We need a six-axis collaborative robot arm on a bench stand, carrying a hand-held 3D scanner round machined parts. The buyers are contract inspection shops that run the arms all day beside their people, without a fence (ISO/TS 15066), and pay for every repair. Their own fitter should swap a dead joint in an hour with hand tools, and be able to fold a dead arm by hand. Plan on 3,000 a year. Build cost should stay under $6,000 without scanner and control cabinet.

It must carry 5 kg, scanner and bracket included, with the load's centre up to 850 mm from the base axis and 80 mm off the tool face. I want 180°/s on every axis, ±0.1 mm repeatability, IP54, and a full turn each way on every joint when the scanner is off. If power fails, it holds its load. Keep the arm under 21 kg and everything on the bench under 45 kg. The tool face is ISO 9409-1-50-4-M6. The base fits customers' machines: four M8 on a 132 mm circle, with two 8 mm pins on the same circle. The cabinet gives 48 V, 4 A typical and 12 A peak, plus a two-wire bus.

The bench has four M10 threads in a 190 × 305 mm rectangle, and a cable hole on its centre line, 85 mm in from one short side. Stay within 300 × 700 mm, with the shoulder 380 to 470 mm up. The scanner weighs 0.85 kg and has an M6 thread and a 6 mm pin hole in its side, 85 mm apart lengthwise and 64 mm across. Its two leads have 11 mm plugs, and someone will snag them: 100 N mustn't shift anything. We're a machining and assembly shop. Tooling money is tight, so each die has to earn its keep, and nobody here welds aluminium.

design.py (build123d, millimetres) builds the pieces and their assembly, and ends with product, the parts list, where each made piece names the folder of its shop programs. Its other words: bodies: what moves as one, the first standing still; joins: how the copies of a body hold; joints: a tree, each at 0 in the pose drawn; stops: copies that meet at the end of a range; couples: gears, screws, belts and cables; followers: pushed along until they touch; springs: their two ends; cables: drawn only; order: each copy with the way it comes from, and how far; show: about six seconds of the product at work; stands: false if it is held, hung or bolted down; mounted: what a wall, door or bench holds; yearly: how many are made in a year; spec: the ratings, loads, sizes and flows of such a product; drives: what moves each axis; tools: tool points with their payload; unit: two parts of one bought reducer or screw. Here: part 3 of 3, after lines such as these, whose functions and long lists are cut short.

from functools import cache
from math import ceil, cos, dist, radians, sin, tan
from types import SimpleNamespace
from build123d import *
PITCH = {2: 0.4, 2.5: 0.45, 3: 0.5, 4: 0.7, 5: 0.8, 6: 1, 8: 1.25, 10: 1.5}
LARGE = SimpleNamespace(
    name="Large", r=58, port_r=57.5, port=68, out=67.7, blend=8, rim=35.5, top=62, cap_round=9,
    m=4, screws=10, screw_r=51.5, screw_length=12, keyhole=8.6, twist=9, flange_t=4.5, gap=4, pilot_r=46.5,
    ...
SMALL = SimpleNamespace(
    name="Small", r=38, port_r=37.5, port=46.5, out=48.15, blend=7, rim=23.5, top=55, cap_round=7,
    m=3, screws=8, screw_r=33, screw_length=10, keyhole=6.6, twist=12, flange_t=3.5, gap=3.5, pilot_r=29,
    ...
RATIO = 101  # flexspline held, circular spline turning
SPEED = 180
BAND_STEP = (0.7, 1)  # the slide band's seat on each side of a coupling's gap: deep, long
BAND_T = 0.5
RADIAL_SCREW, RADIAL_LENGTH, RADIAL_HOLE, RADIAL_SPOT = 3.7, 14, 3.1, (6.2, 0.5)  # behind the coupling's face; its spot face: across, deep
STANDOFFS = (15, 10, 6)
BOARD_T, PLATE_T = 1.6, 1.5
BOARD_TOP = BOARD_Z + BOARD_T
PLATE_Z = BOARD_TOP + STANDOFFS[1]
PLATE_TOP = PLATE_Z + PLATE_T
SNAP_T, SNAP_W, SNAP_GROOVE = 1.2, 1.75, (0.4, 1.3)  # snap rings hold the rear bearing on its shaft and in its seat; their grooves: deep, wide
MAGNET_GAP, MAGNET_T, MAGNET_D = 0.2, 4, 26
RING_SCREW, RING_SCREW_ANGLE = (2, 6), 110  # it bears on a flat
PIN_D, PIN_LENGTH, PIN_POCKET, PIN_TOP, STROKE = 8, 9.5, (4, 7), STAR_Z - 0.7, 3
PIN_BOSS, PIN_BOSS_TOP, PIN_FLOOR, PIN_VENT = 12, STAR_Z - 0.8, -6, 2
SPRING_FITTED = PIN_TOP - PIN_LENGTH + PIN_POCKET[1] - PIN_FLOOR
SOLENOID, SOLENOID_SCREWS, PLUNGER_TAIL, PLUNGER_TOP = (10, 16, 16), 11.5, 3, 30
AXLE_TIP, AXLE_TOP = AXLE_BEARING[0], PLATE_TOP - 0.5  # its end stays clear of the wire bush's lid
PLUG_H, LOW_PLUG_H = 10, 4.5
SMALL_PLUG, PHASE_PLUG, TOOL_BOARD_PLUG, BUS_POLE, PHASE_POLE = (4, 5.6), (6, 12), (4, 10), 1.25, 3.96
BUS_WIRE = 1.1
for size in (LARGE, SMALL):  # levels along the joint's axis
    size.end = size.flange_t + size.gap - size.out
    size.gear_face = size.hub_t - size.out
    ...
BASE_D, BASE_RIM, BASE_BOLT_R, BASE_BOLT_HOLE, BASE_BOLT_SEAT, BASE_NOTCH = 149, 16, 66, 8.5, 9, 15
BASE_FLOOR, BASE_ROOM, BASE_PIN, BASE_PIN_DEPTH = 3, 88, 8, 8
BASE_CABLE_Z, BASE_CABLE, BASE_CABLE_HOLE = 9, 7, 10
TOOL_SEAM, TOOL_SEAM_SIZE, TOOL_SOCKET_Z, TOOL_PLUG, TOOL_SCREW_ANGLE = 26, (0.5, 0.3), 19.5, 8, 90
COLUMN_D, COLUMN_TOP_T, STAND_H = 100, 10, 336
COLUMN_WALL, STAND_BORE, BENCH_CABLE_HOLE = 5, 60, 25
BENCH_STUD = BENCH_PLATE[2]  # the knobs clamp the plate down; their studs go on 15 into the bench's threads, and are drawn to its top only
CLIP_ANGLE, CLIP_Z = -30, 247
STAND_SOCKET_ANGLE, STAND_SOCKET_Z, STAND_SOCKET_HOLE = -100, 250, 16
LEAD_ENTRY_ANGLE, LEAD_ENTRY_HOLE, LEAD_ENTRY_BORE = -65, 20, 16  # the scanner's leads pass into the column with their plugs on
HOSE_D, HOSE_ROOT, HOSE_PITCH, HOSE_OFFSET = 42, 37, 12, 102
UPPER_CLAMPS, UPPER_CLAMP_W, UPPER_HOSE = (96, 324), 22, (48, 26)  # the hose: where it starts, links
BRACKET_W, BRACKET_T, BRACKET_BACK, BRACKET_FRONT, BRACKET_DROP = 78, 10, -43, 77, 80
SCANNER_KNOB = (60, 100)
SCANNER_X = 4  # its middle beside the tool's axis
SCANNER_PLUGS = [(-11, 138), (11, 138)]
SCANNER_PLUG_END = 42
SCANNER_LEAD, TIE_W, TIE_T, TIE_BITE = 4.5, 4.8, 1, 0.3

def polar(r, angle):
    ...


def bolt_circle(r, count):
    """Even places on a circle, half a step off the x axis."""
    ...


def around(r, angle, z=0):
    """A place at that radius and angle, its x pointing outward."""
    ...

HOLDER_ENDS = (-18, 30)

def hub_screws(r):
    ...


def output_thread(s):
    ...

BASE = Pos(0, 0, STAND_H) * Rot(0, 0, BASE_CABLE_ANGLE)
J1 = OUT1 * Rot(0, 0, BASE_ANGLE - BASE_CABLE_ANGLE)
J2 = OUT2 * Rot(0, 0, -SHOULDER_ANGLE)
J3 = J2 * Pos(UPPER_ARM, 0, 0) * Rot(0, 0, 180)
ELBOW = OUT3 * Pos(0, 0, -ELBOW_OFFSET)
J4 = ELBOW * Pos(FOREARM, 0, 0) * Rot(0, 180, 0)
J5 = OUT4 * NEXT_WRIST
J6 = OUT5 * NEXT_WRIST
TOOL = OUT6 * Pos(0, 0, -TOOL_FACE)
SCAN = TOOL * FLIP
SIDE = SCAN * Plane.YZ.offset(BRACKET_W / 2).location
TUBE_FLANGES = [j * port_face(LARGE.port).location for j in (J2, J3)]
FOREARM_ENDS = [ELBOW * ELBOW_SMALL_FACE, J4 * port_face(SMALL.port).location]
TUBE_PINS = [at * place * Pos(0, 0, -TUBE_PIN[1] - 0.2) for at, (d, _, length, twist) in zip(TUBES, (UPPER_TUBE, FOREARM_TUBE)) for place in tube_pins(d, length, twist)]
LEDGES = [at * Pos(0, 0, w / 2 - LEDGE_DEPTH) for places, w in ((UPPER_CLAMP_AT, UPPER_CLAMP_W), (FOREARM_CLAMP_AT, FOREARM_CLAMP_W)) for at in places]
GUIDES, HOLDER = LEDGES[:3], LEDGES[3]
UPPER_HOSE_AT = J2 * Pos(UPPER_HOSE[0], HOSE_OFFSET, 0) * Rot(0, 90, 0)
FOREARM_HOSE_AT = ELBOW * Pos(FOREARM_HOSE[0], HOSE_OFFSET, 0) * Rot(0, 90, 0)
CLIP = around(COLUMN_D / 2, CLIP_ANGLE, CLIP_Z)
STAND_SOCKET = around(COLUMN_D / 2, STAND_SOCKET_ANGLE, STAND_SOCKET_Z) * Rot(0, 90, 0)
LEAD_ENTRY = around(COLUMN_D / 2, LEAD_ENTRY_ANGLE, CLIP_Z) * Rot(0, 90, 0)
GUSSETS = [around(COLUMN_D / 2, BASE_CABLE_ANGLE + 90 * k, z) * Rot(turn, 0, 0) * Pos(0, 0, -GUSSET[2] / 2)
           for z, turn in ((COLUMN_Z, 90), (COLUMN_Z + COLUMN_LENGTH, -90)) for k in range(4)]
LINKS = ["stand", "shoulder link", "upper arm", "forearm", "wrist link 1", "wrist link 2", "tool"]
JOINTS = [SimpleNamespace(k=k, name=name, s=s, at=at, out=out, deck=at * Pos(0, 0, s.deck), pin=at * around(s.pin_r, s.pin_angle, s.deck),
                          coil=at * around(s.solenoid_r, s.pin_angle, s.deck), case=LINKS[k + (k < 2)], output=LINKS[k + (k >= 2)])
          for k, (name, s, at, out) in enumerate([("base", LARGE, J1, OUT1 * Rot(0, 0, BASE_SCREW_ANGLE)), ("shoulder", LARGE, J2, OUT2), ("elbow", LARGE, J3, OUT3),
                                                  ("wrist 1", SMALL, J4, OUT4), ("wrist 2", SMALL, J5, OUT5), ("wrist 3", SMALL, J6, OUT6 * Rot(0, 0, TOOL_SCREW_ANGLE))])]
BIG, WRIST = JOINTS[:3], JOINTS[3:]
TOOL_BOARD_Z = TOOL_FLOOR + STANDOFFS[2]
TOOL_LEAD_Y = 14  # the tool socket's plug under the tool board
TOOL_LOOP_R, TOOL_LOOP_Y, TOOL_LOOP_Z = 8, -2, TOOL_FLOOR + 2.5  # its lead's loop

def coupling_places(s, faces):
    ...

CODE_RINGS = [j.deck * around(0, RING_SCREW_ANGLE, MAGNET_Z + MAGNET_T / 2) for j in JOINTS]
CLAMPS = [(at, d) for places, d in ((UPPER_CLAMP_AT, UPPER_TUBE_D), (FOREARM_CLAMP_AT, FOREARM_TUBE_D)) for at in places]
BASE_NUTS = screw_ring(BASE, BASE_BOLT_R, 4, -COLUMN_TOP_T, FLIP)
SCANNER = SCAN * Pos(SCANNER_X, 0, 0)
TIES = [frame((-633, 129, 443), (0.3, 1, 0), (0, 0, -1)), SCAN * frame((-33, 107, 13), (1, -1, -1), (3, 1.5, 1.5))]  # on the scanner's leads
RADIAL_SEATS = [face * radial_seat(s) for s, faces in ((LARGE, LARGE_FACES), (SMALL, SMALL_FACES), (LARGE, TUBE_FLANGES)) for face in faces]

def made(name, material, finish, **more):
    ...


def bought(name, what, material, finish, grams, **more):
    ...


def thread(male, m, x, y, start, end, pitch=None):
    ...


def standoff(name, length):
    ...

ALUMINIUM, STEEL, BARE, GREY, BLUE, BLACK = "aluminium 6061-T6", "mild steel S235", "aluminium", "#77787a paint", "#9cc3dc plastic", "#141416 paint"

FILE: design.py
def joint_pieces(s, gear, gear_grams, motor, motor_grams, bearing, power_plug, plug_finish):
    n, m = s.name, s.m
    return {
        **made(f"{n} housing", "aluminium A380", GREY),
        **made(f"{n} cap", "ABS", BLUE),
        **made(f"{n} gasket", "foam", "black rubber"),
        **made(f"{n} flat ring", "rubber NBR", "black rubber"),
        **made(f"{n} output flange", "aluminium 7075-T6", BARE),
        **made(f"{n} rotor shaft", "alloy steel 42CrMo4", "steel"),
        **made(f"{n} cable axle", ALUMINIUM, BARE),
        **made(f"{n} brake star", "steel C45", "blackened steel"),
        **made(f"{n} drive board", "FR4", "green"),
        **made(f"{n} cover plate", "aluminium 5052-H32", BARE),
        **bought(f"{n} flexspline", gear, "alloy steel", "grey steel", gear_grams[0]),
        **bought(f"{n} circular spline", gear, "bearing steel", "bright steel", gear_grams[1],
                 threads=[thread(False, m, x, y, s.gear_face, s.gear_face + output_thread(s)) for x, y in bolt_circle(s.output_screw_r, s.gear_screws)]),
        **bought(f"{n} wave generator", gear, "alloy steel", "bright steel", gear_grams[2]),
        **bought(f"{n} stator", motor, "laminated silicon steel", "steel", motor_grams[0]),
        **bought(f"{n} windings", motor, "copper, potted", "copper", motor_grams[1]),
        **bought(f"{n} rotor", motor, "steel ring with neodymium magnets", "nickel", motor_grams[2]),
        **bought(f"{n} lip seal", f"rotary shaft seal {2 * s.output_r} x {2 * s.gear_r} x {s.seal_t}, slim type sold with the gear unit", "rubber NBR", "black rubber", round(s.gear_r * s.seal_t / 14)),
        **bought(f"{n} input seal", "rotary shaft seal {} x {} x {}, slim type without spring".format(*s.input_seal), "rubber NBR", "black rubber", round(s.input_seal[0] / 10)),
        **bought(f"{n} slide band", f"endless PTFE slide ring {2 * s.band_r:g} x {BAND_T}, {s.gap + 2 * BAND_STEP[1]:g} wide", "PTFE", "white plastic", 1.5, flexible=True),
        **bought(f"{n} shaft snap ring", f"external circlip without lugs, {s.bearing[0]} x {SNAP_T}", "spring steel", "blackened steel", round(s.bearing[0] / 19, 1)),
        **bought(f"{n} bore snap ring", f"internal circlip without lugs, {s.bearing[1]} x {SNAP_T}", "spring steel", "blackened steel", round(s.bearing[1] / 21, 1)),
        **bought(f"{n} coupling screw", f"hexagon screw with captive washer ISO 10644 M{m}x{s.screw_length}", "stainless steel", "stainless steel", m - 2,
                 threads=[thread(True, m, 0, 0, 0, -s.screw_length)]),
        **bought(f"{n} power plug", power_plug, "PA6", plug_finish, 2),
        # The front bearing's seals keep the gear's grease from the code disc; C3 leaves play in the rear one, whose two rings are tight.
        **{f"{n} bearing {side} ring": {"bought": bearing, "material": "bearing steel", "finish": "steel"} for side in ("inner", "outer")},
        f"{n} gear screw": {"bought": f"ISO4762 M{m}x{s.gear_screw_length}"},
        f"{n} output screw": {"bought": f"ISO4762 M{m}x{s.output_screw_length}"},
    }


SOLENOID_UNIT = "push solenoid, frame 16 x 16 x 10, stroke 3, 96 ohm: holds 4 N at 12 V, 1.5 W, 100% duty; starts with 1 N at 48 V, 24 W, 6% duty"
SCANNER_UNIT = "hand-held 3D laser scanner, 12 V, 15 W, USB 3"
HOSE_UNIT = "ribbed robot cable conduit 42, polyamide"
PIECES = {
    **joint_pieces(LARGE, "strain wave reducer, hat unit 25 with crossed roller bearing, 101 to 1, 108 N m average, 157 N m peak", (620, 540, 150),
                   "frameless torque motor 85 x 23, bore 51, 2.4 N m, 48 V, 0.12 N m/A, 3100 rpm", (291, 170, 191), "sealed ball bearing 6805-2RS C3, 25 x 37 x 7",
                   "connector, two 4.8 board tabs with insulated spade receptacles, 20 A", "red plastic"),
    **joint_pieces(SMALL, "strain wave reducer, hat unit 14 with crossed roller bearing, 101 to 1, 11 N m average, 28 N m peak", (225, 165, 35),
                   "frameless torque motor 50 x 14, bore 26, 0.42 N m, 48 V, 3800 rpm", (69, 43, 49), "sealed ball bearing 6803-2RS C3, 17 x 26 x 5",
                   "connector, 2 poles, pitch 3.96, board socket with keyed plug, 10 A", "white plastic"),
    **made("Bench plate", ALUMINIUM, "#2c2e30 paint"),
    **made("Column foot", STEEL, BLACK),
    **made("Column", STEEL, BLACK),
    **made("Column top", STEEL, BLACK),
    **made("Gusset", STEEL, BLACK),
    **made("Base plate", ALUMINIUM, BARE),
    **made("Brake hub", "free-cutting steel 11SMnPb30", "steel"),
    **made("Brake pin", "bolt steel 23MnB4", "steel"),
    **made("Brake spring", "spring steel", "steel"),
    **made("Heat plate", "aluminium 5052-H32", BARE),
    **made("Wire bush", "acetal (POM)", "black plastic"),
    **made("Tube flange", ALUMINIUM, BARE),
    **made("Upper tube", ALUMINIUM, BARE),
    **made("Elbow", "aluminium A356", GREY),
    **made("Forearm end", ALUMINIUM, BARE),
    **made("Forearm tube", ALUMINIUM, BARE),
    **made("Tool flange", ALUMINIUM, BARE),
    **made("Tool board", "FR4", "green"),
    **made("Upper saddle", ALUMINIUM, BARE),
    **made("Upper strap", ALUMINIUM, BARE),
    **made("Forearm saddle", ALUMINIUM, BARE),
    **made("Forearm strap", ALUMINIUM, BARE),
    **made("Hose guide", ALUMINIUM, BARE),
    **made("Guide liner", "acetal (POM)", "#a9adb8 plastic"),
    **made("Scanner bracket", ALUMINIUM, "#26262a paint"),
    **made("Side plate", ALUMINIUM, "#3c3c42 paint"),
    **bought("Bench knob", "star knob 50 with M10 stud, DIN 6336", "pa6, glass-filled", "black plastic", 68, threads=[thread(True, 10, 0, 0, 0, -BENCH_STUD)]),
    **bought("Star knob", "star knob 26, M6x18 stud", "pa6, glass-filled", "black plastic", 12, threads=[thread(True, 6, 0, 0, 0, -18)]),
    **bought("Base connector", "circular connector M16, 8 poles, panel socket with plug, 60 V, 20 A: 48 V supply and bus from the cabinet", "brass", "black plastic", 30,
             threads=[thread(True, STAND_SOCKET_HOLE, 0, 0, 0, -8, 1.5)]),
    **bought("Tool socket", "circular connector M8 A, 8 pins, panel, front mount, 30 V, 1.5 A", "brass", "nickel", 6, threads=[thread(True, 8, 0, 0, 0, -10, 1)]),
    **bought("Cable grommet", "rubber cable grommet 7 x 10, strain relief sleeve", "rubber NBR", "black rubber", 2),
    **bought("Column grommet", "rubber grommet for a 20 mm hole, 20 x 16, 6.5 mm panel", "rubber NBR", "black rubber", 2),
    **bought("Blind plug", "beaded rubber sealing plug for a hole of 8 x 9", "silicone", "white plastic", 0.6),
    **bought("Large clutch spring", "disc spring 30 x 20.4 x 0.8, free height 1.65, fitted 1.1 at 710 N", "spring steel", "blackened steel", 2.4),
    **bought("Small clutch spring", "wave spring washer 20.4 x 27 x 0.35, free height 1.8, fitted 1.1 at 68 N", "spring steel", "steel", 0.7, flexible=True),
    **bought("Large bearing spring", "wave spring washer 31 x 36.5 x 0.4, free height 2, 37 N at 1", "spring steel", "steel", 0.9, flexible=True),
    **bought("Small bearing spring", "wave spring washer 21 x 25.5 x 0.3, free height 1.6, 24 N at 1", "spring steel", "steel", 0.4, flexible=True),
    **bought("Circlip", "external circlip DIN 471, 20 x 1.2", "spring steel", "blackened steel", 1.4),
    **bought("Gap pad", "insulating thermal gap pad 14 x 19 x 2, 3 W/m K, self-adhesive", "silicone", "grey rubber", 2),
    **bought("Radial screw", f"six-lobed socket head screw ISO 14579 M3x{RADIAL_LENGTH} with captive washer", "stainless steel", "stainless steel", 1.1,
             threads=[thread(True, 3, 0, 0, 0, -RADIAL_LENGTH)]),
    **bought("Cable tie", "cable tie 4.8 x 120", "PA6", "black plastic", 0.4),

    **bought("Encoder disc", "reflective code disc 32 x 20, 2000 lines", "glass", "chrome", 1),
    **bought("Encoder ring", "two-track magnetic code ring 26 x 12 on a hub with set screw hole", "steel", "blackened steel", 10,
             threads=[{"male": False, "d": RING_SCREW[0], "pitch": PITCH[RING_SCREW[0]], "from": [MAGNET_D / 2, 0, 0], "to": [AXLE_TIP / 2, 0, 0]}]),
    **bought("Motor encoder head", "optical encoder read head, A B Z, 3.3 V", "epoxy", "black plastic", 0.1),
    **bought("Output encoder head", "absolute magnetic encoder read head, 18 bit, air gap 0.1 to 0.35, SPI, 3.3 V", "epoxy", "black plastic", 0.1),
    **bought("Solenoid", SOLENOID_UNIT, "steel and copper", "#2a55b0 paint", 14, threads=[thread(False, 2, 0, side * SOLENOID_SCREWS / 2, PLATE_Z, PLATE_Z - 4) for side in (-1, 1)]),
    **bought("Solenoid plunger", SOLENOID_UNIT, "nickel-plated steel", "steel", 2),
    **bought("Bus plug", "connector, 2 poles, pitch 2.5, board socket with keyed plug, 2 A", "PA6", "green plastic", 0.6),
    **bought("Phase plug", "connector, 3 poles, pitch 3.96, board socket with keyed plug, 13 A", "PA6", "white plastic", 2),
    **bought("Coil plug", "connector, 2 poles, pitch 2, low board socket with keyed plug, 1 A", "PA6", "white plastic", 0.3),
    **bought("Tool board plug", "connector, low board socket with keyed plug, 2 A", "PA6", "white plastic", 0.5),
    **standoff("Long standoff", STANDOFFS[0]),
    **standoff("Middle standoff", STANDOFFS[1]),
    **standoff("Short standoff", STANDOFFS[2]),
    **standoff("Tool standoff", STANDOFFS[2]),
    **bought("Upper hose", f"{HOSE_UNIT}, run along the upper arm", "PA6", "black plastic", 120),
    **bought("Forearm hose", f"{HOSE_UNIT}, run along the forearm", "PA6", "black plastic", 95),
    **bought("Hose holder", "conduit end clip 42 with latch and foot", "PA6", "black plastic", 70),
    **bought("Hose clip", "P-clip 42, nylon", "PA6", "black plastic", 9),
    **bought("Scanner", SCANNER_UNIT, "PC-ABS", "#2b2b30 plastic", 830,
             threads=[{"male": False, "d": 6, "pitch": 1, "from": [BRACKET_W / 2 - SCANNER_X, *SCANNER_KNOB], "to": [BRACKET_W / 2 - SCANNER_X - 11, *SCANNER_KNOB]}]),
    **bought("Scanner guard", SCANNER_UNIT, "PA6", "black plastic", 18),
    **bought("Scanner lamp", SCANNER_UNIT, "PC", "#b8c8ff plastic", 2),
    **{name: {"bought": what} for name, what in {
        "Foot screw": "ISO7380 M8x30", "Clip screw": "ISO7380 M5x8", "Base dowel": "ISO2338 8x16", "Base bolt": "ISO4762 M8x30", "Base nut": "ISO4032 M8",
        "Solenoid screw": "ISO4762 M2x4", "Ring screw": "ISO4026 M2x6", "Hub screw": "ISO4026 M2.5x5", "Heat plate screw": "ISO7380 M3x8",
        "Axle bearing inner ring": "BEARING 6801", "Axle bearing outer ring": "BEARING 6801", "Tube pin": "ISO2338 3x8", "Tool board screw": "ISO7380 M3x5",
        "Tool dowel": "ISO2338 6x16", "Tool screw": "ISO4762 M6x18", "Side screw": "ISO4762 M4x16", "Scanner dowel": "ISO2338 6x16"}.items()},
    **{name: {"bought": what, "finish": "stainless steel"} for name, what in {
        "Cap screw": "ISO7380 M3x6", "Tube screw": "ISO4762 M4x12",
        "Clamp screw": "ISO4762 M5x20", "Liner screw": "ISO7380 M3x12", "Guide screw": "ISO4762 M5x16"}.items()},
}


# ================================================================ Names of copies
def numbered(piece, first, count=1):
    return [f"{piece}-{first + k}" for k in range(count)]


def each(j, piece):
    """Joint j's copies of a piece; a name in small letters is one that comes in two sizes."""
    if piece.endswith("standoff") or piece == "Cap screw":
        return numbered(piece, 1 + sum(len(i.s.post_angles) for i in JOINTS[:j.k]), len(j.s.post_angles))
    count = {"gear screw": j.s.gear_screws, "output screw": j.s.gear_screws, "coupling screw": j.s.screws, "bearing inner ring": 2, "bearing outer ring": 2,
             "power plug": 2, "Bus plug": 2, "Solenoid screw": 2, "Hub screw": 2, "Heat plate screw": 2}.get(piece, 1)
    return numbered(f"{j.s.name} {piece}", 1 + j.k % 3 * count, count) if piece.islower() else numbered(piece, 1 + j.k * count, count)


def one(j, piece, which=0):
    return each(j, piece)[which]


def all_of(j, *pieces):
    return [name for piece in pieces for name in each(j, piece)]


def point(at, *p):
    return [round(v, 4) for v in (at * Pos(*p)).position]


def way(at, *d):
    return [round(v, 6) for v in ((at * Pos(*d)).position - at.position).normalized()]


ON_BOARD = ("Motor encoder head", "Output encoder head", "power plug", "Bus plug", "Phase plug", "Coil plug")
FOREARM_SCREWS = [numbered("Small coupling screw", 1 + k * SMALL.screws, SMALL.screws) for k in (3, 4)]

# ================================================================ Bodies and joins
BODIES = {name: [] for name in LINKS}
for j in JOINTS:
    BODIES[j.case] += [one(j, "bearing outer ring", 1), *all_of(
        j, "housing", "stator", "windings", "flexspline", "gear screw", "lip seal", "input seal", "bore snap ring", "slide band", "flat ring", "Brake spring", "Solenoid", "Solenoid screw",
        "Long standoff", "Middle standoff", "Short standoff", "drive board", *ON_BOARD, "cover plate", "Wire bush", "Axle bearing outer ring", "gasket", "cap", "Cap screw")]
    BODIES[j.output] += [one(j, "bearing outer ring"), *all_of(
        j, "circular spline", "output flange", "output screw", "coupling screw", "Radial screw", "cable axle", "bearing spring", "Encoder ring", "Ring screw", "Axle bearing inner ring")]
    BODIES[f"{j.name} rotor"] = all_of(j, "rotor shaft", "rotor", "wave generator", "bearing inner ring", "shaft snap ring", "Brake hub", "Hub screw", "clutch spring", "Circlip", "Encoder disc")
    BODIES[f"{j.name} brake star"] = each(j, "brake star")
    BODIES[f"{j.name} brake pin"] = each(j, "Brake pin")
    BODIES[f"{j.name} plunger"] = each(j, "Solenoid plunger")
for j in BIG:
    BODIES[j.case] += all_of(j, "Heat plate", "Heat plate screw", "Gap pad")
BODIES["upper arm"] += ["Upper tube-1", "Upper hose-1", *numbered("Tube flange", 1, 2), *numbered("Tube screw", 1, 20), *numbered("Upper saddle", 1, 2), *numbered("Upper strap", 1, 2),
                        *numbered("Clamp screw", 1, 4), *numbered("Hose guide", 1, 2), *numbered("Guide liner", 1, 2), *numbered("Liner screw", 1, 8), *numbered("Guide screw", 1, 4),
                        *numbered("Tube pin", 1, 2), *numbered("Radial screw", 9, 2)]
BODIES["forearm"] += ["Elbow-1", "Forearm tube-1", "Forearm hose-1", "Hose holder-1", "Hose guide-3", "Guide liner-3", *numbered("Forearm end", 1, 2), *FOREARM_SCREWS[0], *FOREARM_SCREWS[1],
                      *numbered("Small slide band", 4, 2), *numbered("Small flat ring", 4, 2), *numbered("Forearm saddle", 1, 2), *numbered("Forearm strap", 1, 2),
                      *numbered("Clamp screw", 5, 4), *numbered("Liner screw", 9, 4), *numbered("Guide screw", 5, 4), *numbered("Tube pin", 3, 2), *numbered("Radial screw", 7, 2)]
BODIES["tool"] += ["Tool flange-1", "Blind plug-1", "Tool socket-1", "Tool board-1", "Tool dowel-1", "Scanner bracket-1", "Side plate-1", "Scanner-1", "Scanner guard-1", "Scanner lamp-1",
                   "Star knob-2", *numbered("Tool standoff", 1, 2), *numbered("Tool board plug", 1, 2), *numbered("Tool board screw", 1, 2), *numbered("Tool screw", 1, 4),
                   *numbered("Side screw", 1, 3), *numbered("Cable tie", 1, 2), "Scanner dowel-1"]


def joint_joins(j):
    pairs = [("stator", "housing", "glue"), ("rotor", "rotor shaft", "glue"), ("wave generator", "rotor shaft", "press"), ("lip seal", "housing", "press"),
             ("input seal", "flexspline", "press"), ("cable axle", "output flange", "press"), ("Encoder disc", "Brake hub", "glue"), ("gasket", "cap", "glue"),
             ("Circlip", "Brake hub", "snap"), ("shaft snap ring", "rotor shaft", "snap"), ("bore snap ring", "housing", "snap"),
             ("Wire bush", "cover plate", "snap"), ("Axle bearing outer ring", "Wire bush", "press"), ("flat ring", "slide band", "press")]
    return [*[[one(j, a), one(j, b), how] for a, b, how in pairs], [one(j, "bearing outer ring", 1), one(j, "housing"), "press"],
            *[[name, one(j, "rotor shaft"), "press"] for name in each(j, "bearing inner ring")], *[[name, one(j, "drive board"), "solder"] for name in all_of(j, *ON_BOARD)]]


# All screws that go into metal, except those of caps and knobs, are set with medium thread locker.
JOINS = [
    *[join for j in JOINTS for join in joint_joins(j)],
    ["Column-1", "Column foot-1", "weld"], ["Column top-1", "Column-1", "weld"],  # MIG fillets
    *[[f"Gusset-{k + 1}", other, "weld"] for k in range(8) for other in ("Column-1", "Column foot-1" if k < 4 else "Column top-1")],
    *[[one(j, "Gap pad"), one(j, "Heat plate"), "glue"] for j in BIG],
    *[[f"Tube flange-{k}", "Upper tube-1", "glue"] for k in (1, 2)],  # structural epoxy, the tube's faced ends against the shoulders: under 3 MPa at peak torque
    *[[f"Forearm end-{k}", "Forearm tube-1", "glue"] for k in (1, 2)],
    *[[pin, end, "press"] for pin, end in zip(numbered("Tube pin", 1, 4), [*numbered("Tube flange", 1, 2), *numbered("Forearm end", 1, 2)])],
    *[[f"Base dowel-{k}", "Column top-1", "press"] for k in (1, 2)],
    *[[f"Tool board plug-{k}", "Tool board-1", "solder"] for k in (1, 2)],
    *[[f"{arm} {half}-{k}", f"{arm} tube-1", "clamp"] for arm in ("Upper", "Forearm") for half in ("saddle", "strap") for k in (1, 2)],
    # The hose is one length from the stand to the holder that grips its end, and slides through the guides' eyes as the joints turn.
    ["Upper hose-1", "Guide liner-1", "linked"], ["Upper hose-1", "Guide liner-2", "linked"], ["Hose holder-1", "Forearm hose-1", "clamp"],
    ["Scanner dowel-1", "Side plate-1", "press"],
    ["Tool dowel-1", "Scanner bracket-1", "press"], ["Blind plug-1", "Tool flange-1", "press"], ["Cable grommet-1", "Base plate-1", "press"], ["Column grommet-1", "Column-1", "press"],
]


# ================================================================ Order of assembly
def put(names, at=None, side=(0, 0, 1), travel=40):
    names = [names] if isinstance(names, str) else names
    return {"put": names} if at is None else {"put": names, "from": way(at, *side), "travel": travel}


def from_beside(names, places, hub, travel):
    """Screws and nuts round a tube come in from the side, and then along their axes."""
    return [{"put": [name], "path": [[travel * v for v in way(at, 0, 0, 1)], list((at.position - hub.position) * 4)]} for name, at in zip(names, places)]


def group(name, *steps):
    return {"group": name, "steps": list(steps)}


def twisted(name, at, side, s):
    """Heads through the slots' wide ends, then a twist; side is +1 for the half with the slots."""
    return {**put(f"@{name}", at, (0, 0, side), 60), "turn": {"at": point(at, 0, 0, 0), "axis": way(at, 0, 0, 1), "angle": -side * s.twist}}


def locked(k):
    return put(f"Radial screw-{k}", RADIAL_SEATS[k - 1], travel=20)


def sealed(s, k):
    """Band and ring are parked on the housing before the coupling is made, and slid into place once it is locked and tight"""
    return [locked(k if s is LARGE else k + len(BIG)), *[{"put": [f"{s.name} {piece}-{k}"], "in_place": "opened"} for piece in ("slide band", "flat ring")]]


BELOW, SIDEWAYS = (0, 0, -1), (1, 0, 0)


def joint_steps(j, port_screws=()):
    at, n, far = j.at, j.name, 2 * j.s.r + 30
    front, rear = ([one(j, "bearing outer ring", k), one(j, "bearing inner ring", k)] for k in (0, 1))
    cooling = ("Heat plate", "Heat plate screw", "Gap pad") if j.s is LARGE else ()
    return [
        group(f"{n} shaft", put(one(j, "rotor shaft")), put(one(j, "rotor"), at, travel=70)),
        group(f"{n} gear", put(all_of(j, "flexspline", "circular spline", "wave generator")), put(one(j, "input seal"), at)),
        group(f"{n} flange", put(one(j, "output flange")), put(one(j, "bearing spring"), at), put(one(j, "cable axle"), at)),
        group(f"{n} hub", put(one(j, "Brake hub")), *[put(one(j, p), at, BELOW) for p in ("brake star", "clutch spring", "Circlip")], put(one(j, "Encoder disc"), at)),
        group(f"{n} board", put(one(j, "drive board")), put(each(j, ON_BOARD[0]), at, BELOW), put(all_of(j, *ON_BOARD[1:]), at)),
        group(f"{n} cover", put(all_of(j, "Solenoid", "Solenoid plunger")), put(one(j, "cover plate"), at), put(each(j, "Solenoid screw"), at), put(one(j, "Wire bush"), at),
              put(all_of(j, "Axle bearing outer ring", "Axle bearing inner ring"), at, BELOW)),
        # The cap side is still open while the shaft, the wave generator and the front bearing are pressed: an anvil there backs the inner ring, then the shaft's end.
        group(f"{n} joint", put(one(j, "housing")),
              *[put(names, at, BELOW, far) for names in (all_of(j, "stator", "windings"), rear, one(j, "bore snap ring"), f"@{n} shaft")], put(one(j, "shaft snap ring"), at, travel=70),
              put(f"@{n} gear", at, BELOW, far), put(each(j, "gear screw"), at, BELOW, 60), put(one(j, "lip seal"), at, BELOW),
              put(front, at, BELOW), put(f"@{n} flange", at, BELOW, far), put(each(j, "output screw"), at, BELOW),
              *[put(names, at, travel=70) for names in (one(j, "Brake spring"), one(j, "Brake pin"), f"@{n} hub")],
              *[put(name, j.deck * place, travel=60) for name, place in zip(each(j, "Hub screw"), hub_screws(0))],
              *[put(names, at, travel=70) for names in (*[each(j, p) for p in cooling], each(j, "Long standoff"), f"@{n} board", each(j, "Middle standoff"), one(j, "Encoder ring"))],
              put(one(j, "Ring screw"), CODE_RINGS[j.k], SIDEWAYS, 50),
              *[put(names, at, travel=70) for names in (f"@{n} cover", each(j, "Short standoff"))],
              *[put(names, at, SIDEWAYS) for names in port_screws]),
    ]


def tube_group(name, end, faces, first_pin):
    return group(name.lower(), put(f"{name}-1"), *[put(f"{end}-{k + 1}", at, BELOW) for k, at in enumerate(faces)],
                 *[put(f"Tube pin-{k}", TUBE_PINS[k - 1]) for k in (first_pin, first_pin + 1)])


def tube_screw_steps(k):
    at = TUBE_FLANGES[k]
    return [locked(9 + k), *from_beside(numbered("Tube screw", 1 + k * LARGE.screws, LARGE.screws), coupling_places(LARGE, [at]), at * Pos(0, 0, LARGE.flange_t), 15)]


def cap_steps(j):
    return [group(f"{j.name} cap", put(one(j, "cap")), put(one(j, "gasket"), j.at, BELOW, 60)), *[put(names, j.at, travel=60) for names in (f"@{j.name} cap", each(j, "Cap screw"))]]


def clamp_steps(k):
    arm, at, inward = ("Upper", "Forearm")[k // 2], CLAMPS[k][0], (0, -1, 0)
    return [put(f"@bracket {k + 1}", at, (0, 1, 0), 80), put(f"{arm} strap-{k % 2 + 1}", at, inward, 50), put(numbered("Clamp screw", 2 * k + 1, 2), at, inward, 30)]


def bracket_group(k):
    saddle_copy, at = f"{('Upper', 'Forearm')[k // 2]} saddle-{k % 2 + 1}", LEDGES[k]
    on_it = [f"Hose guide-{k + 1}", numbered("Guide screw", 2 * k + 1, 2), f"Guide liner-{k + 1}", numbered("Liner screw", 4 * k + 1, 4)]
    return group(f"bracket {k + 1}", put(saddle_copy), *[put(names, at) for names in on_it])


BASE_JOINT, SHOULDER_JOINT, ELBOW_JOINT, WRIST_1, WRIST_2, WRIST_3 = JOINTS
ORDER = [
    put("Bench plate-1"),
    group("column", put("Column foot-1"), put("Column-1", BASE), put("Column top-1", BASE), *[put(f"Gusset-{k + 1}", at, SIDEWAYS, 70) for k, at in enumerate(GUSSETS)]),
    put("@column", BASE), put(numbered("Foot screw", 1, 4), BASE), put([*numbered("Bench knob", 1, 4), "Star knob-1"], BASE),
    put("Base connector-1", STAND_SOCKET), put("Column grommet-1", LEAD_ENTRY), put("Hose clip-1", CLIP, SIDEWAYS), put("Clip screw-1", CLIP, SIDEWAYS, 60),
    put(numbered("Base dowel", 1, 2), BASE), put("Base plate-1", BASE), put(numbered("Base bolt", 1, 4), BASE),
    *from_beside(numbered("Base nut", 1, 4), BASE_NUTS, BASE * Pos(0, 0, -COLUMN_TOP_T), 15),
    put("Cable grommet-1", BASE, SIDEWAYS), put(each(BASE_JOINT, "coupling screw"), BASE),
    *joint_steps(BASE_JOINT, [each(SHOULDER_JOINT, "coupling screw")]), twisted("base joint", J1, 1, LARGE), *sealed(LARGE, 1),
    *joint_steps(SHOULDER_JOINT), twisted("shoulder joint", J2, 1, LARGE), *sealed(LARGE, 2),
    tube_group("Upper tube", "Tube flange", TUBE_FLANGES, 1),
    put("@upper tube", J2, SIDEWAYS), *tube_screw_steps(0),
    *joint_steps(ELBOW_JOINT), put("@elbow joint", J2, SIDEWAYS), *tube_screw_steps(1),
    group("elbow piece", put("Elbow-1"), put(each(ELBOW_JOINT, "coupling screw"), ELBOW), put(FOREARM_SCREWS[0], ELBOW, SIDEWAYS)),
    twisted("elbow piece", J3, -1, LARGE), *sealed(LARGE, 3),
    tube_group("Forearm tube", "Forearm end", FOREARM_ENDS, 3),
    twisted("forearm tube", FOREARM_ENDS[0], 1, SMALL), *sealed(SMALL, 4),
    *joint_steps(WRIST_1, [FOREARM_SCREWS[1]]), twisted("wrist 1 joint", FOREARM_ENDS[1], -1, SMALL), *sealed(SMALL, 5),
    *joint_steps(WRIST_2, [each(WRIST_1, "coupling screw")]), twisted("wrist 2 joint", J4, -1, SMALL), *sealed(SMALL, 1),
    *joint_steps(WRIST_3, [each(WRIST_2, "coupling screw")]), twisted("wrist 3 joint", J5, -1, SMALL), *sealed(SMALL, 2),
    group("tool board", put("Tool board-1"), put("Tool board plug-1", TOOL), put("Tool board plug-2", TOOL, BELOW)),
    group("tool flange", put("Tool flange-1"), put("Blind plug-1", SCAN), put("Tool socket-1", TOOL, (0, 1, 0)), put(numbered("Tool standoff", 1, 2), TOOL), put("@tool board", TOOL),
          put(numbered("Tool board screw", 1, 2), TOOL), put(each(WRIST_3, "coupling screw"), TOOL)),
    twisted("tool flange", J6, -1, SMALL), *sealed(SMALL, 3),
    *[step for j in JOINTS for step in cap_steps(j)],
    *[step for k in range(3) for step in (bracket_group(k), *clamp_steps(k))],
    put("Forearm saddle-2", HOLDER, (0, 1, 0), 80), put("Forearm strap-2", HOLDER, (0, -1, 0), 50), put(numbered("Clamp screw", 7, 2), HOLDER, (0, -1, 0), 30),
    put("Upper hose-1", UPPER_HOSE_AT, travel=340), put("Forearm hose-1", FOREARM_HOSE_AT, travel=60),
    put("Hose holder-1", HOLDER), put(numbered("Guide screw", 7, 2), HOLDER),
    group("scanner bracket", put("Scanner bracket-1"), put("Tool dowel-1", TOOL), put("Side plate-1", SIDE), put("Scanner dowel-1", SIDE), put(numbered("Side screw", 1, 3), SIDE)),
    put("@scanner bracket", SCAN), put(numbered("Tool screw", 1, 4), SCAN),
    put(["Scanner-1", "Scanner guard-1", "Scanner lamp-1"], SIDE, BELOW, 100), put("Star knob-2", SIDE),
    {"put": numbered("Cable tie", 1, 2), "in_place": "tied"},
]


# ================================================================ Cables
def laid(body, at, stations):
    return [[body, point(at, *p), way(at, *d)] for p, d in stations]


def backward(stations):
    return [[body, p, [-v for v in d]] for body, p, d in reversed(stations)]


def cable(d, colour, *legs):
    return {"d": d, "finish": f"{colour} plastic", "through": [station for leg in legs for station in leg]}


RISING = (0, 0, 1)


def from_plug(s, socket, pole, x, y, bend):
    """Up from a plug's pole, over, and down again at x, y."""
    start = (around(*s.sockets[socket], s.deck + BOARD_TOP + PLUG_H) * Pos(0, pole)).position
    a, b = Vector(start.X, start.Y, s.deck + PLATE_TOP + 1), Vector(x, y, s.deck + PLATE_TOP + 1)
    along, up = (b - a).normalized(), Vector(0, 0, bend)
    return [(start, RISING), (a, RISING), (a + along * bend + up, along), (b - along * bend + up, along), (b, BELOW)]


def pole(s, wire):
    return wire.side * (BUS_POLE if wire.kind == "bus" else s.power_pole)


def bend_of(s):
    return 3 * s.wire + 0.7


def to_port(j, wire):
    """From the board down through its notch and the window to the middle of the side port."""
    s, y, b = j.s, wire.y, bend_of(j.s)
    x = s.r + s.wire - 2 * b
    return laid(j.case, j.at, [*from_plug(s, f"{wire.kind}_port", pole(s, wire), x, y, b), ((x, y, s.window_z + b), BELOW), ((x + b, y, s.window_z), SIDEWAYS),
                               ((x + 2 * b, y, s.window_z - b), BELOW), ((x + 2 * b, y, b), BELOW), ((x + 3 * b, y, 0), SIDEWAYS)])


def to_axle(j, wire):
    """From the board into the cable axle, along which the wire twists."""
    return [*laid(j.case, j.at, from_plug(j.s, f"{wire.kind}_axle", pole(j.s, wire), 0, wire.y, bend_of(j.s))), *laid(j.output, j.out, [((0, wire.y, j.s.nose), BELOW)])]


def chain(wire):
    """One conductor's seven runs, from the base cable to the tool board."""
    y, b = wire.y, bend_of(LARGE)
    runs = [(LARGE, to_axle(BASE_JOINT, wire), laid("stand", BASE, [((0, y, BASE_CABLE_Z + b), BELOW), ((b, y, BASE_CABLE_Z), SIDEWAYS), ((BASE_ROOM / 2, y, BASE_CABLE_Z), SIDEWAYS)])),
            (LARGE, to_port(BASE_JOINT, wire), backward(to_axle(SHOULDER_JOINT, wire))),
            (LARGE, to_port(SHOULDER_JOINT, wire), backward(to_port(ELBOW_JOINT, wire))),
            (SMALL, to_axle(ELBOW_JOINT, wire), laid("forearm", ELBOW, [((0, y, 40), BELOW), ((40, y, 0), SIDEWAYS)]), backward(to_port(WRIST_1, wire))),
            (SMALL, to_axle(WRIST_1, wire), backward(to_port(WRIST_2, wire))),
            (SMALL, to_axle(WRIST_2, wire), backward(to_port(WRIST_3, wire))),
            (SMALL, to_axle(WRIST_3, wire), laid("tool", TOOL, [((0, y, TOOL_BOARD_Z + BOARD_T + LOW_PLUG_H), BELOW)]))]
    return [cable(BUS_WIRE if wire.kind == "bus" else s.wire, wire.colour, *legs) for s, *legs in runs]


def motor_leads(j):
    """Down through the board's notch and behind the guard, to the windings' side."""
    s = j.s
    return [cable(s.wire, colour, laid(j.case, j.at, [*from_plug(s, "motor", PHASE_POLE * k, s.lead_r, k * s.wire, bend_of(s)), ((s.lead_r, k * s.wire, s.deck), BELOW),
                                                      ((s.winding_r + s.wire / 2, k * s.wire, s.stack_top + 1), BELOW)]))
            for k, colour in ((-1, "blue"), (0, "green"), (1, "yellow"))]


def brake_leads(j):
    plug = j.deck * around(*j.s.sockets["brake"], BOARD_TOP + LOW_PLUG_H)
    return [cable(0.8, colour, laid(j.case, j.coil, [((-2 - k, SOLENOID[1] / 2, PLATE_Z - 1.5), (0, 1, 0))]), laid(j.case, plug, [((0, k, 0), BELOW)])) for k, colour in ((-1, "red"), (1, "black"))]


def hose_bends(aside=0):
    """Where the hose flexes past base and shoulder, and over the elbow; a lead in it lies aside of its middle."""
    return [[*laid("stand", CLIP * Pos(0, -aside, aside), [(HOSE_MOUTH, (0, 1, 0)), ((HOSE_MOUTH[0], 12, 0), (0, 1, 0)), ((12, 150, 55), (-0.25, 0.6, 0.75))]),
             *laid("upper arm", UPPER_HOSE_AT, [((aside, 0, 0), RISING)])],
            [*laid("upper arm", UPPER_HOSE_AT, [((aside, 0, UPPER_HOSE[1] * HOSE_PITCH), RISING)]), *laid("forearm", ELBOW, [((-52, 64, 50 - aside), (0.65, 0.55, -0.5))]),
             *laid("forearm", FOREARM_HOSE_AT, [((aside, 0, 0), RISING)])]]


def tool_lead():
    """A loop under the tool board lets the socket's lead be plugged in before the board goes down onto its standoffs"""
    r, y, low, high = TOOL_LOOP_R, TOOL_LOOP_Y, TOOL_LOOP_Z, TOOL_SOCKET_Z - 0.5
    plug, socket, middle = TOOL_LEAD_Y - TOOL_BOARD_PLUG[0] / 2, SMALL.port_r - 10, (low + high) / 2
    stations = [((0, plug, high), 270), ((-r / 2, (plug + y) / 2, middle), 210), ((-r, y, low), 270), ((0, y - r, low), 0), ((r, y, low), 90),
                ((r, TOOL_LEAD_Y, low), 90), ((r / 2, (TOOL_LEAD_Y + socket) / 2, middle), 150), ((0, socket, high), 90)]
    return cable(2.5, "grey", laid("tool", TOOL, [(place, (*polar(1, heading), 0)) for place, heading in stations]))


def scanner_lead(k):
    """Up through bench and column, out by the grommet, through the hose, and in a loose loop round the wrist to the scanner's plug."""
    (x, y), beside, aside = SCANNER_PLUGS[k], Pos(4 * k - 2, -3 * k, -2 * k), 5 * k - 2.5
    return cable(SCANNER_LEAD, "black", laid("stand", around(BASE_CABLE, LEAD_ENTRY_ANGLE), [((0, aside, 0), RISING), ((0, aside, CLIP_Z - COLUMN_D / 2), RISING)]),
                 laid("stand", LEAD_ENTRY, [((-aside, 0, -2 * COLUMN_WALL), RISING), ((-aside, 0, 2), RISING)]),
                 laid("stand", CLIP, [((13, -32, aside), (0.9, 0.45, 0))]), *hose_bends(aside),
                 laid("forearm", HOLDER, [((aside, HOSE_OFFSET - 8, 0), RISING), ((aside, HOSE_OFFSET - 8, HOLDER_ENDS[1]), RISING)]),
                 laid("wrist link 1", beside, [((-604, 100, 570), (-0.6, 0.45, -0.7))]),
                 *[laid("tool", tie, [(((0.5 - k) * SCANNER_LEAD, 0, 0), RISING)]) for tie in TIES],
                 laid("tool", SCANNER, [((x, y, SCANNER_PLUG_END), RISING)]))


WIRES = [SimpleNamespace(kind=kind, side=side, y=side * y, colour=colour)
         for kind, y, colours in (("power", 1.05, ("red", "black")), ("bus", 2.7, ("white", "black"))) for side, colour in zip((-1, 1), colours)]
HOSE_MOUTH = (HOSE_D / 2 + 3.2, -10, 0)

# Supply: the cabinet (left out, with its mains, fuses, braking resistor and the stop buttons that cut its 48 V) gives 48 V DC, 4 A typical and 12 A peak, and the RS-485 bus at the base connector.
#   48 V rail: base cable, then the red and black pair from board to board (1.5 mm2 to the elbow, 0.75 mm2 beyond); the bus is the white and black pair beside it.
#   Bus: a TVS array to ground stands beside each of the boards' bus sockets.
#   12 V rail, 0.4 A: a step-down converter on each board, for the gate drivers. 3.3 V rail, 0.1 A: controller, bus driver, encoders.
#   Motors: each on its board's three-phase bridge by the blue, green and yellow leads; 16 A peak (11 A rms) in large joints, 5.3 A in small ones.
#   Brakes: each solenoid by two leads between the 48 V and two low-side switches in series.
#     The controller backs the star off the pin; its switch then gives 0.5 A for 0.1 s (1 N against the spring's 0.3), and holds at 25% duty (12 V).
#   Stop: the converter's power-good signal holds the other switch. Under 40 V, which a falling arm's motors (37 V at full speed) can't keep up,
#     the converter shuts off: without any controller the bridge loses its gate supply, and the spring lifts the pin into the star.
#   Encoders: both read heads of a joint are soldered to its board. The code ring gives the angle at power-up, the motor's disc the fine position; whole turns are kept in flash.
#   Tool: 24 V, 0.6 A, two inputs, two outputs and two analogue inputs from the tool board to the M8 socket.
#   Scanner: its own 12 V and USB cables, which run inside the hose and down the column, through the bench to its supply and computer.
CABLES = [
    *[run for wire in WIRES for run in chain(wire)],
    *[lead for j in JOINTS for lead in (*motor_leads(j), *brake_leads(j))],
    tool_lead(),
    cable(BASE_CABLE, "#a8a89c", laid("stand", BASE, [((BASE_ROOM / 2, 0, BASE_CABLE_Z), SIDEWAYS), ((BASE_D / 2 + 1, 0, BASE_CABLE_Z), SIDEWAYS), ((96, -12, -12), (-0.1, -0.6, -1)),
                                                      ((76, -47, -62), (-0.35, -0.5, -1))]), laid("stand", STAND_SOCKET, [((0, 0, 18), BELOW)])),
    cable(BASE_CABLE, "#a8a89c", laid("stand", STAND_SOCKET, [((0, 0, -8), BELOW)]),
          laid("stand", Pos(), [((0, 0, STAND_SOCKET_Z - COLUMN_D / 2), BELOW), ((0, 0, 0), BELOW)])),  # down the column and through the bench to the cabinet
    *[cable(HOSE_D - 2, "black", bend) for bend in hose_bends()],
    scanner_lead(0), scanner_lead(1),
]


# ================================================================ The product
def hinge(name, on, moves, at, **more):
    return {"name": name, "type": "hinge", "on": on, "moves": moves, "at": point(at, 0, 0, 0), "axis": way(at, 0, 0, 1), **more}


product = {
    "name": "Six-axis collaborative robot arm with 3D scanner",
    "yearly": 3000,
    "pieces": PIECES,
    "bodies": BODIES,
    "joins": JOINS,
    "joints": [
        # Each joint's own range. The controller keeps the links apart (wrist 3's cap can meet the forearm), and sets closer limits for hose, scanner leads and bench.
        *[hinge(j.name, LINKS[j.k], LINKS[j.k + 1], j.at, range=[-360, 360]) for j in JOINTS],
        *[hinge(f"{j.name} rotor", j.case, f"{j.name} rotor", j.at) for j in JOINTS],
        *[hinge(f"{j.name} brake slip", f"{j.name} rotor", f"{j.name} brake star", j.at, holds_by=all_of(j, "clutch spring", "brake star")) for j in JOINTS],
        *[{**hinge(f"{j.name} brake", j.case, f"{j.name} plunger", j.coil, range=[0, STROKE], holds_by=all_of(j, "Solenoid", "Solenoid plunger")), "type": "slide"} for j in JOINTS],
        *[{**hinge(f"{j.name} brake pin", j.case, f"{j.name} brake pin", j.pin, range=[0, STROKE]), "type": "slide"} for j in JOINTS],
    ],
    "followers": [{"joint": f"{j.name} brake pin", "between": all_of(j, "Brake pin", "Solenoid plunger"), "toward": 1} for j in JOINTS],
    "stops": [{"joint": f"{j.name} brake", "at": at, "between": all_of(j, "Solenoid plunger", "Solenoid")} for j in JOINTS for at in (0, STROKE)],
    "springs": [{"copy": one(j, "Brake spring"), "from": [j.case, point(j.pin, 0, 0, PIN_FLOOR)], "to": [f"{j.name} brake pin", point(j.pin, 0, 0, PIN_FLOOR + SPRING_FITTED)]}
                for j in JOINTS],
    "couples": [{"follows": f"{j.name} rotor", "drive": j.name, "ratio": RATIO if j.output == LINKS[j.k + 1] else -RATIO,
                 "between": all_of(j, "wave generator", "circular spline"), "unit": True} for j in JOINTS],
    "drives": [{"joint": j.name, "by": all_of(j, "stator", "rotor"), "rated": j.s.rated, "peak": j.s.peak, "speed": SPEED, "brake": True} for j in JOINTS],
    "tools": [{"on": "Tool flange-1", "at": point(TOOL, 0, 0, 0), "payload_kg": 5}],
    "cables": CABLES,
    "order": ORDER,
    "show": [
        {"move": {"base": 25, "shoulder": -10, "elbow": 14, "wrist 1": 4, "wrist 2": -15, "wrist 3": -30}, "seconds": 1.2},
        {"move": {"base": 5, "shoulder": -15, "elbow": 28, "wrist 1": -10, "wrist 2": -39, "wrist 3": -55}, "seconds": 1.2},
        {"move": {"base": -35, "shoulder": 6, "elbow": -10, "wrist 1": -20, "wrist 2": -70, "wrist 3": 30}, "seconds": 1.8},
        {"move": {j.name: 0 for j in JOINTS}, "seconds": 1.6},
        {"move": {f"{j.name} brake": STROKE for j in JOINTS}, "seconds": 0.3},
    ],
    "stands": False,
    "mounted": ["Bench plate-1", *numbered("Bench knob", 1, 4)],
    "spec": {"grams": 18400 + 21500, "volts": 48, "watts": 200, "ip": 54,  # the arm's 18.4 kg, and an estimate of 21.5 kg for stand, hose and head
             "mates": [["Tool flange-1", "PCD 50"], ["Base plate-1", "PCD 132"]]},
}
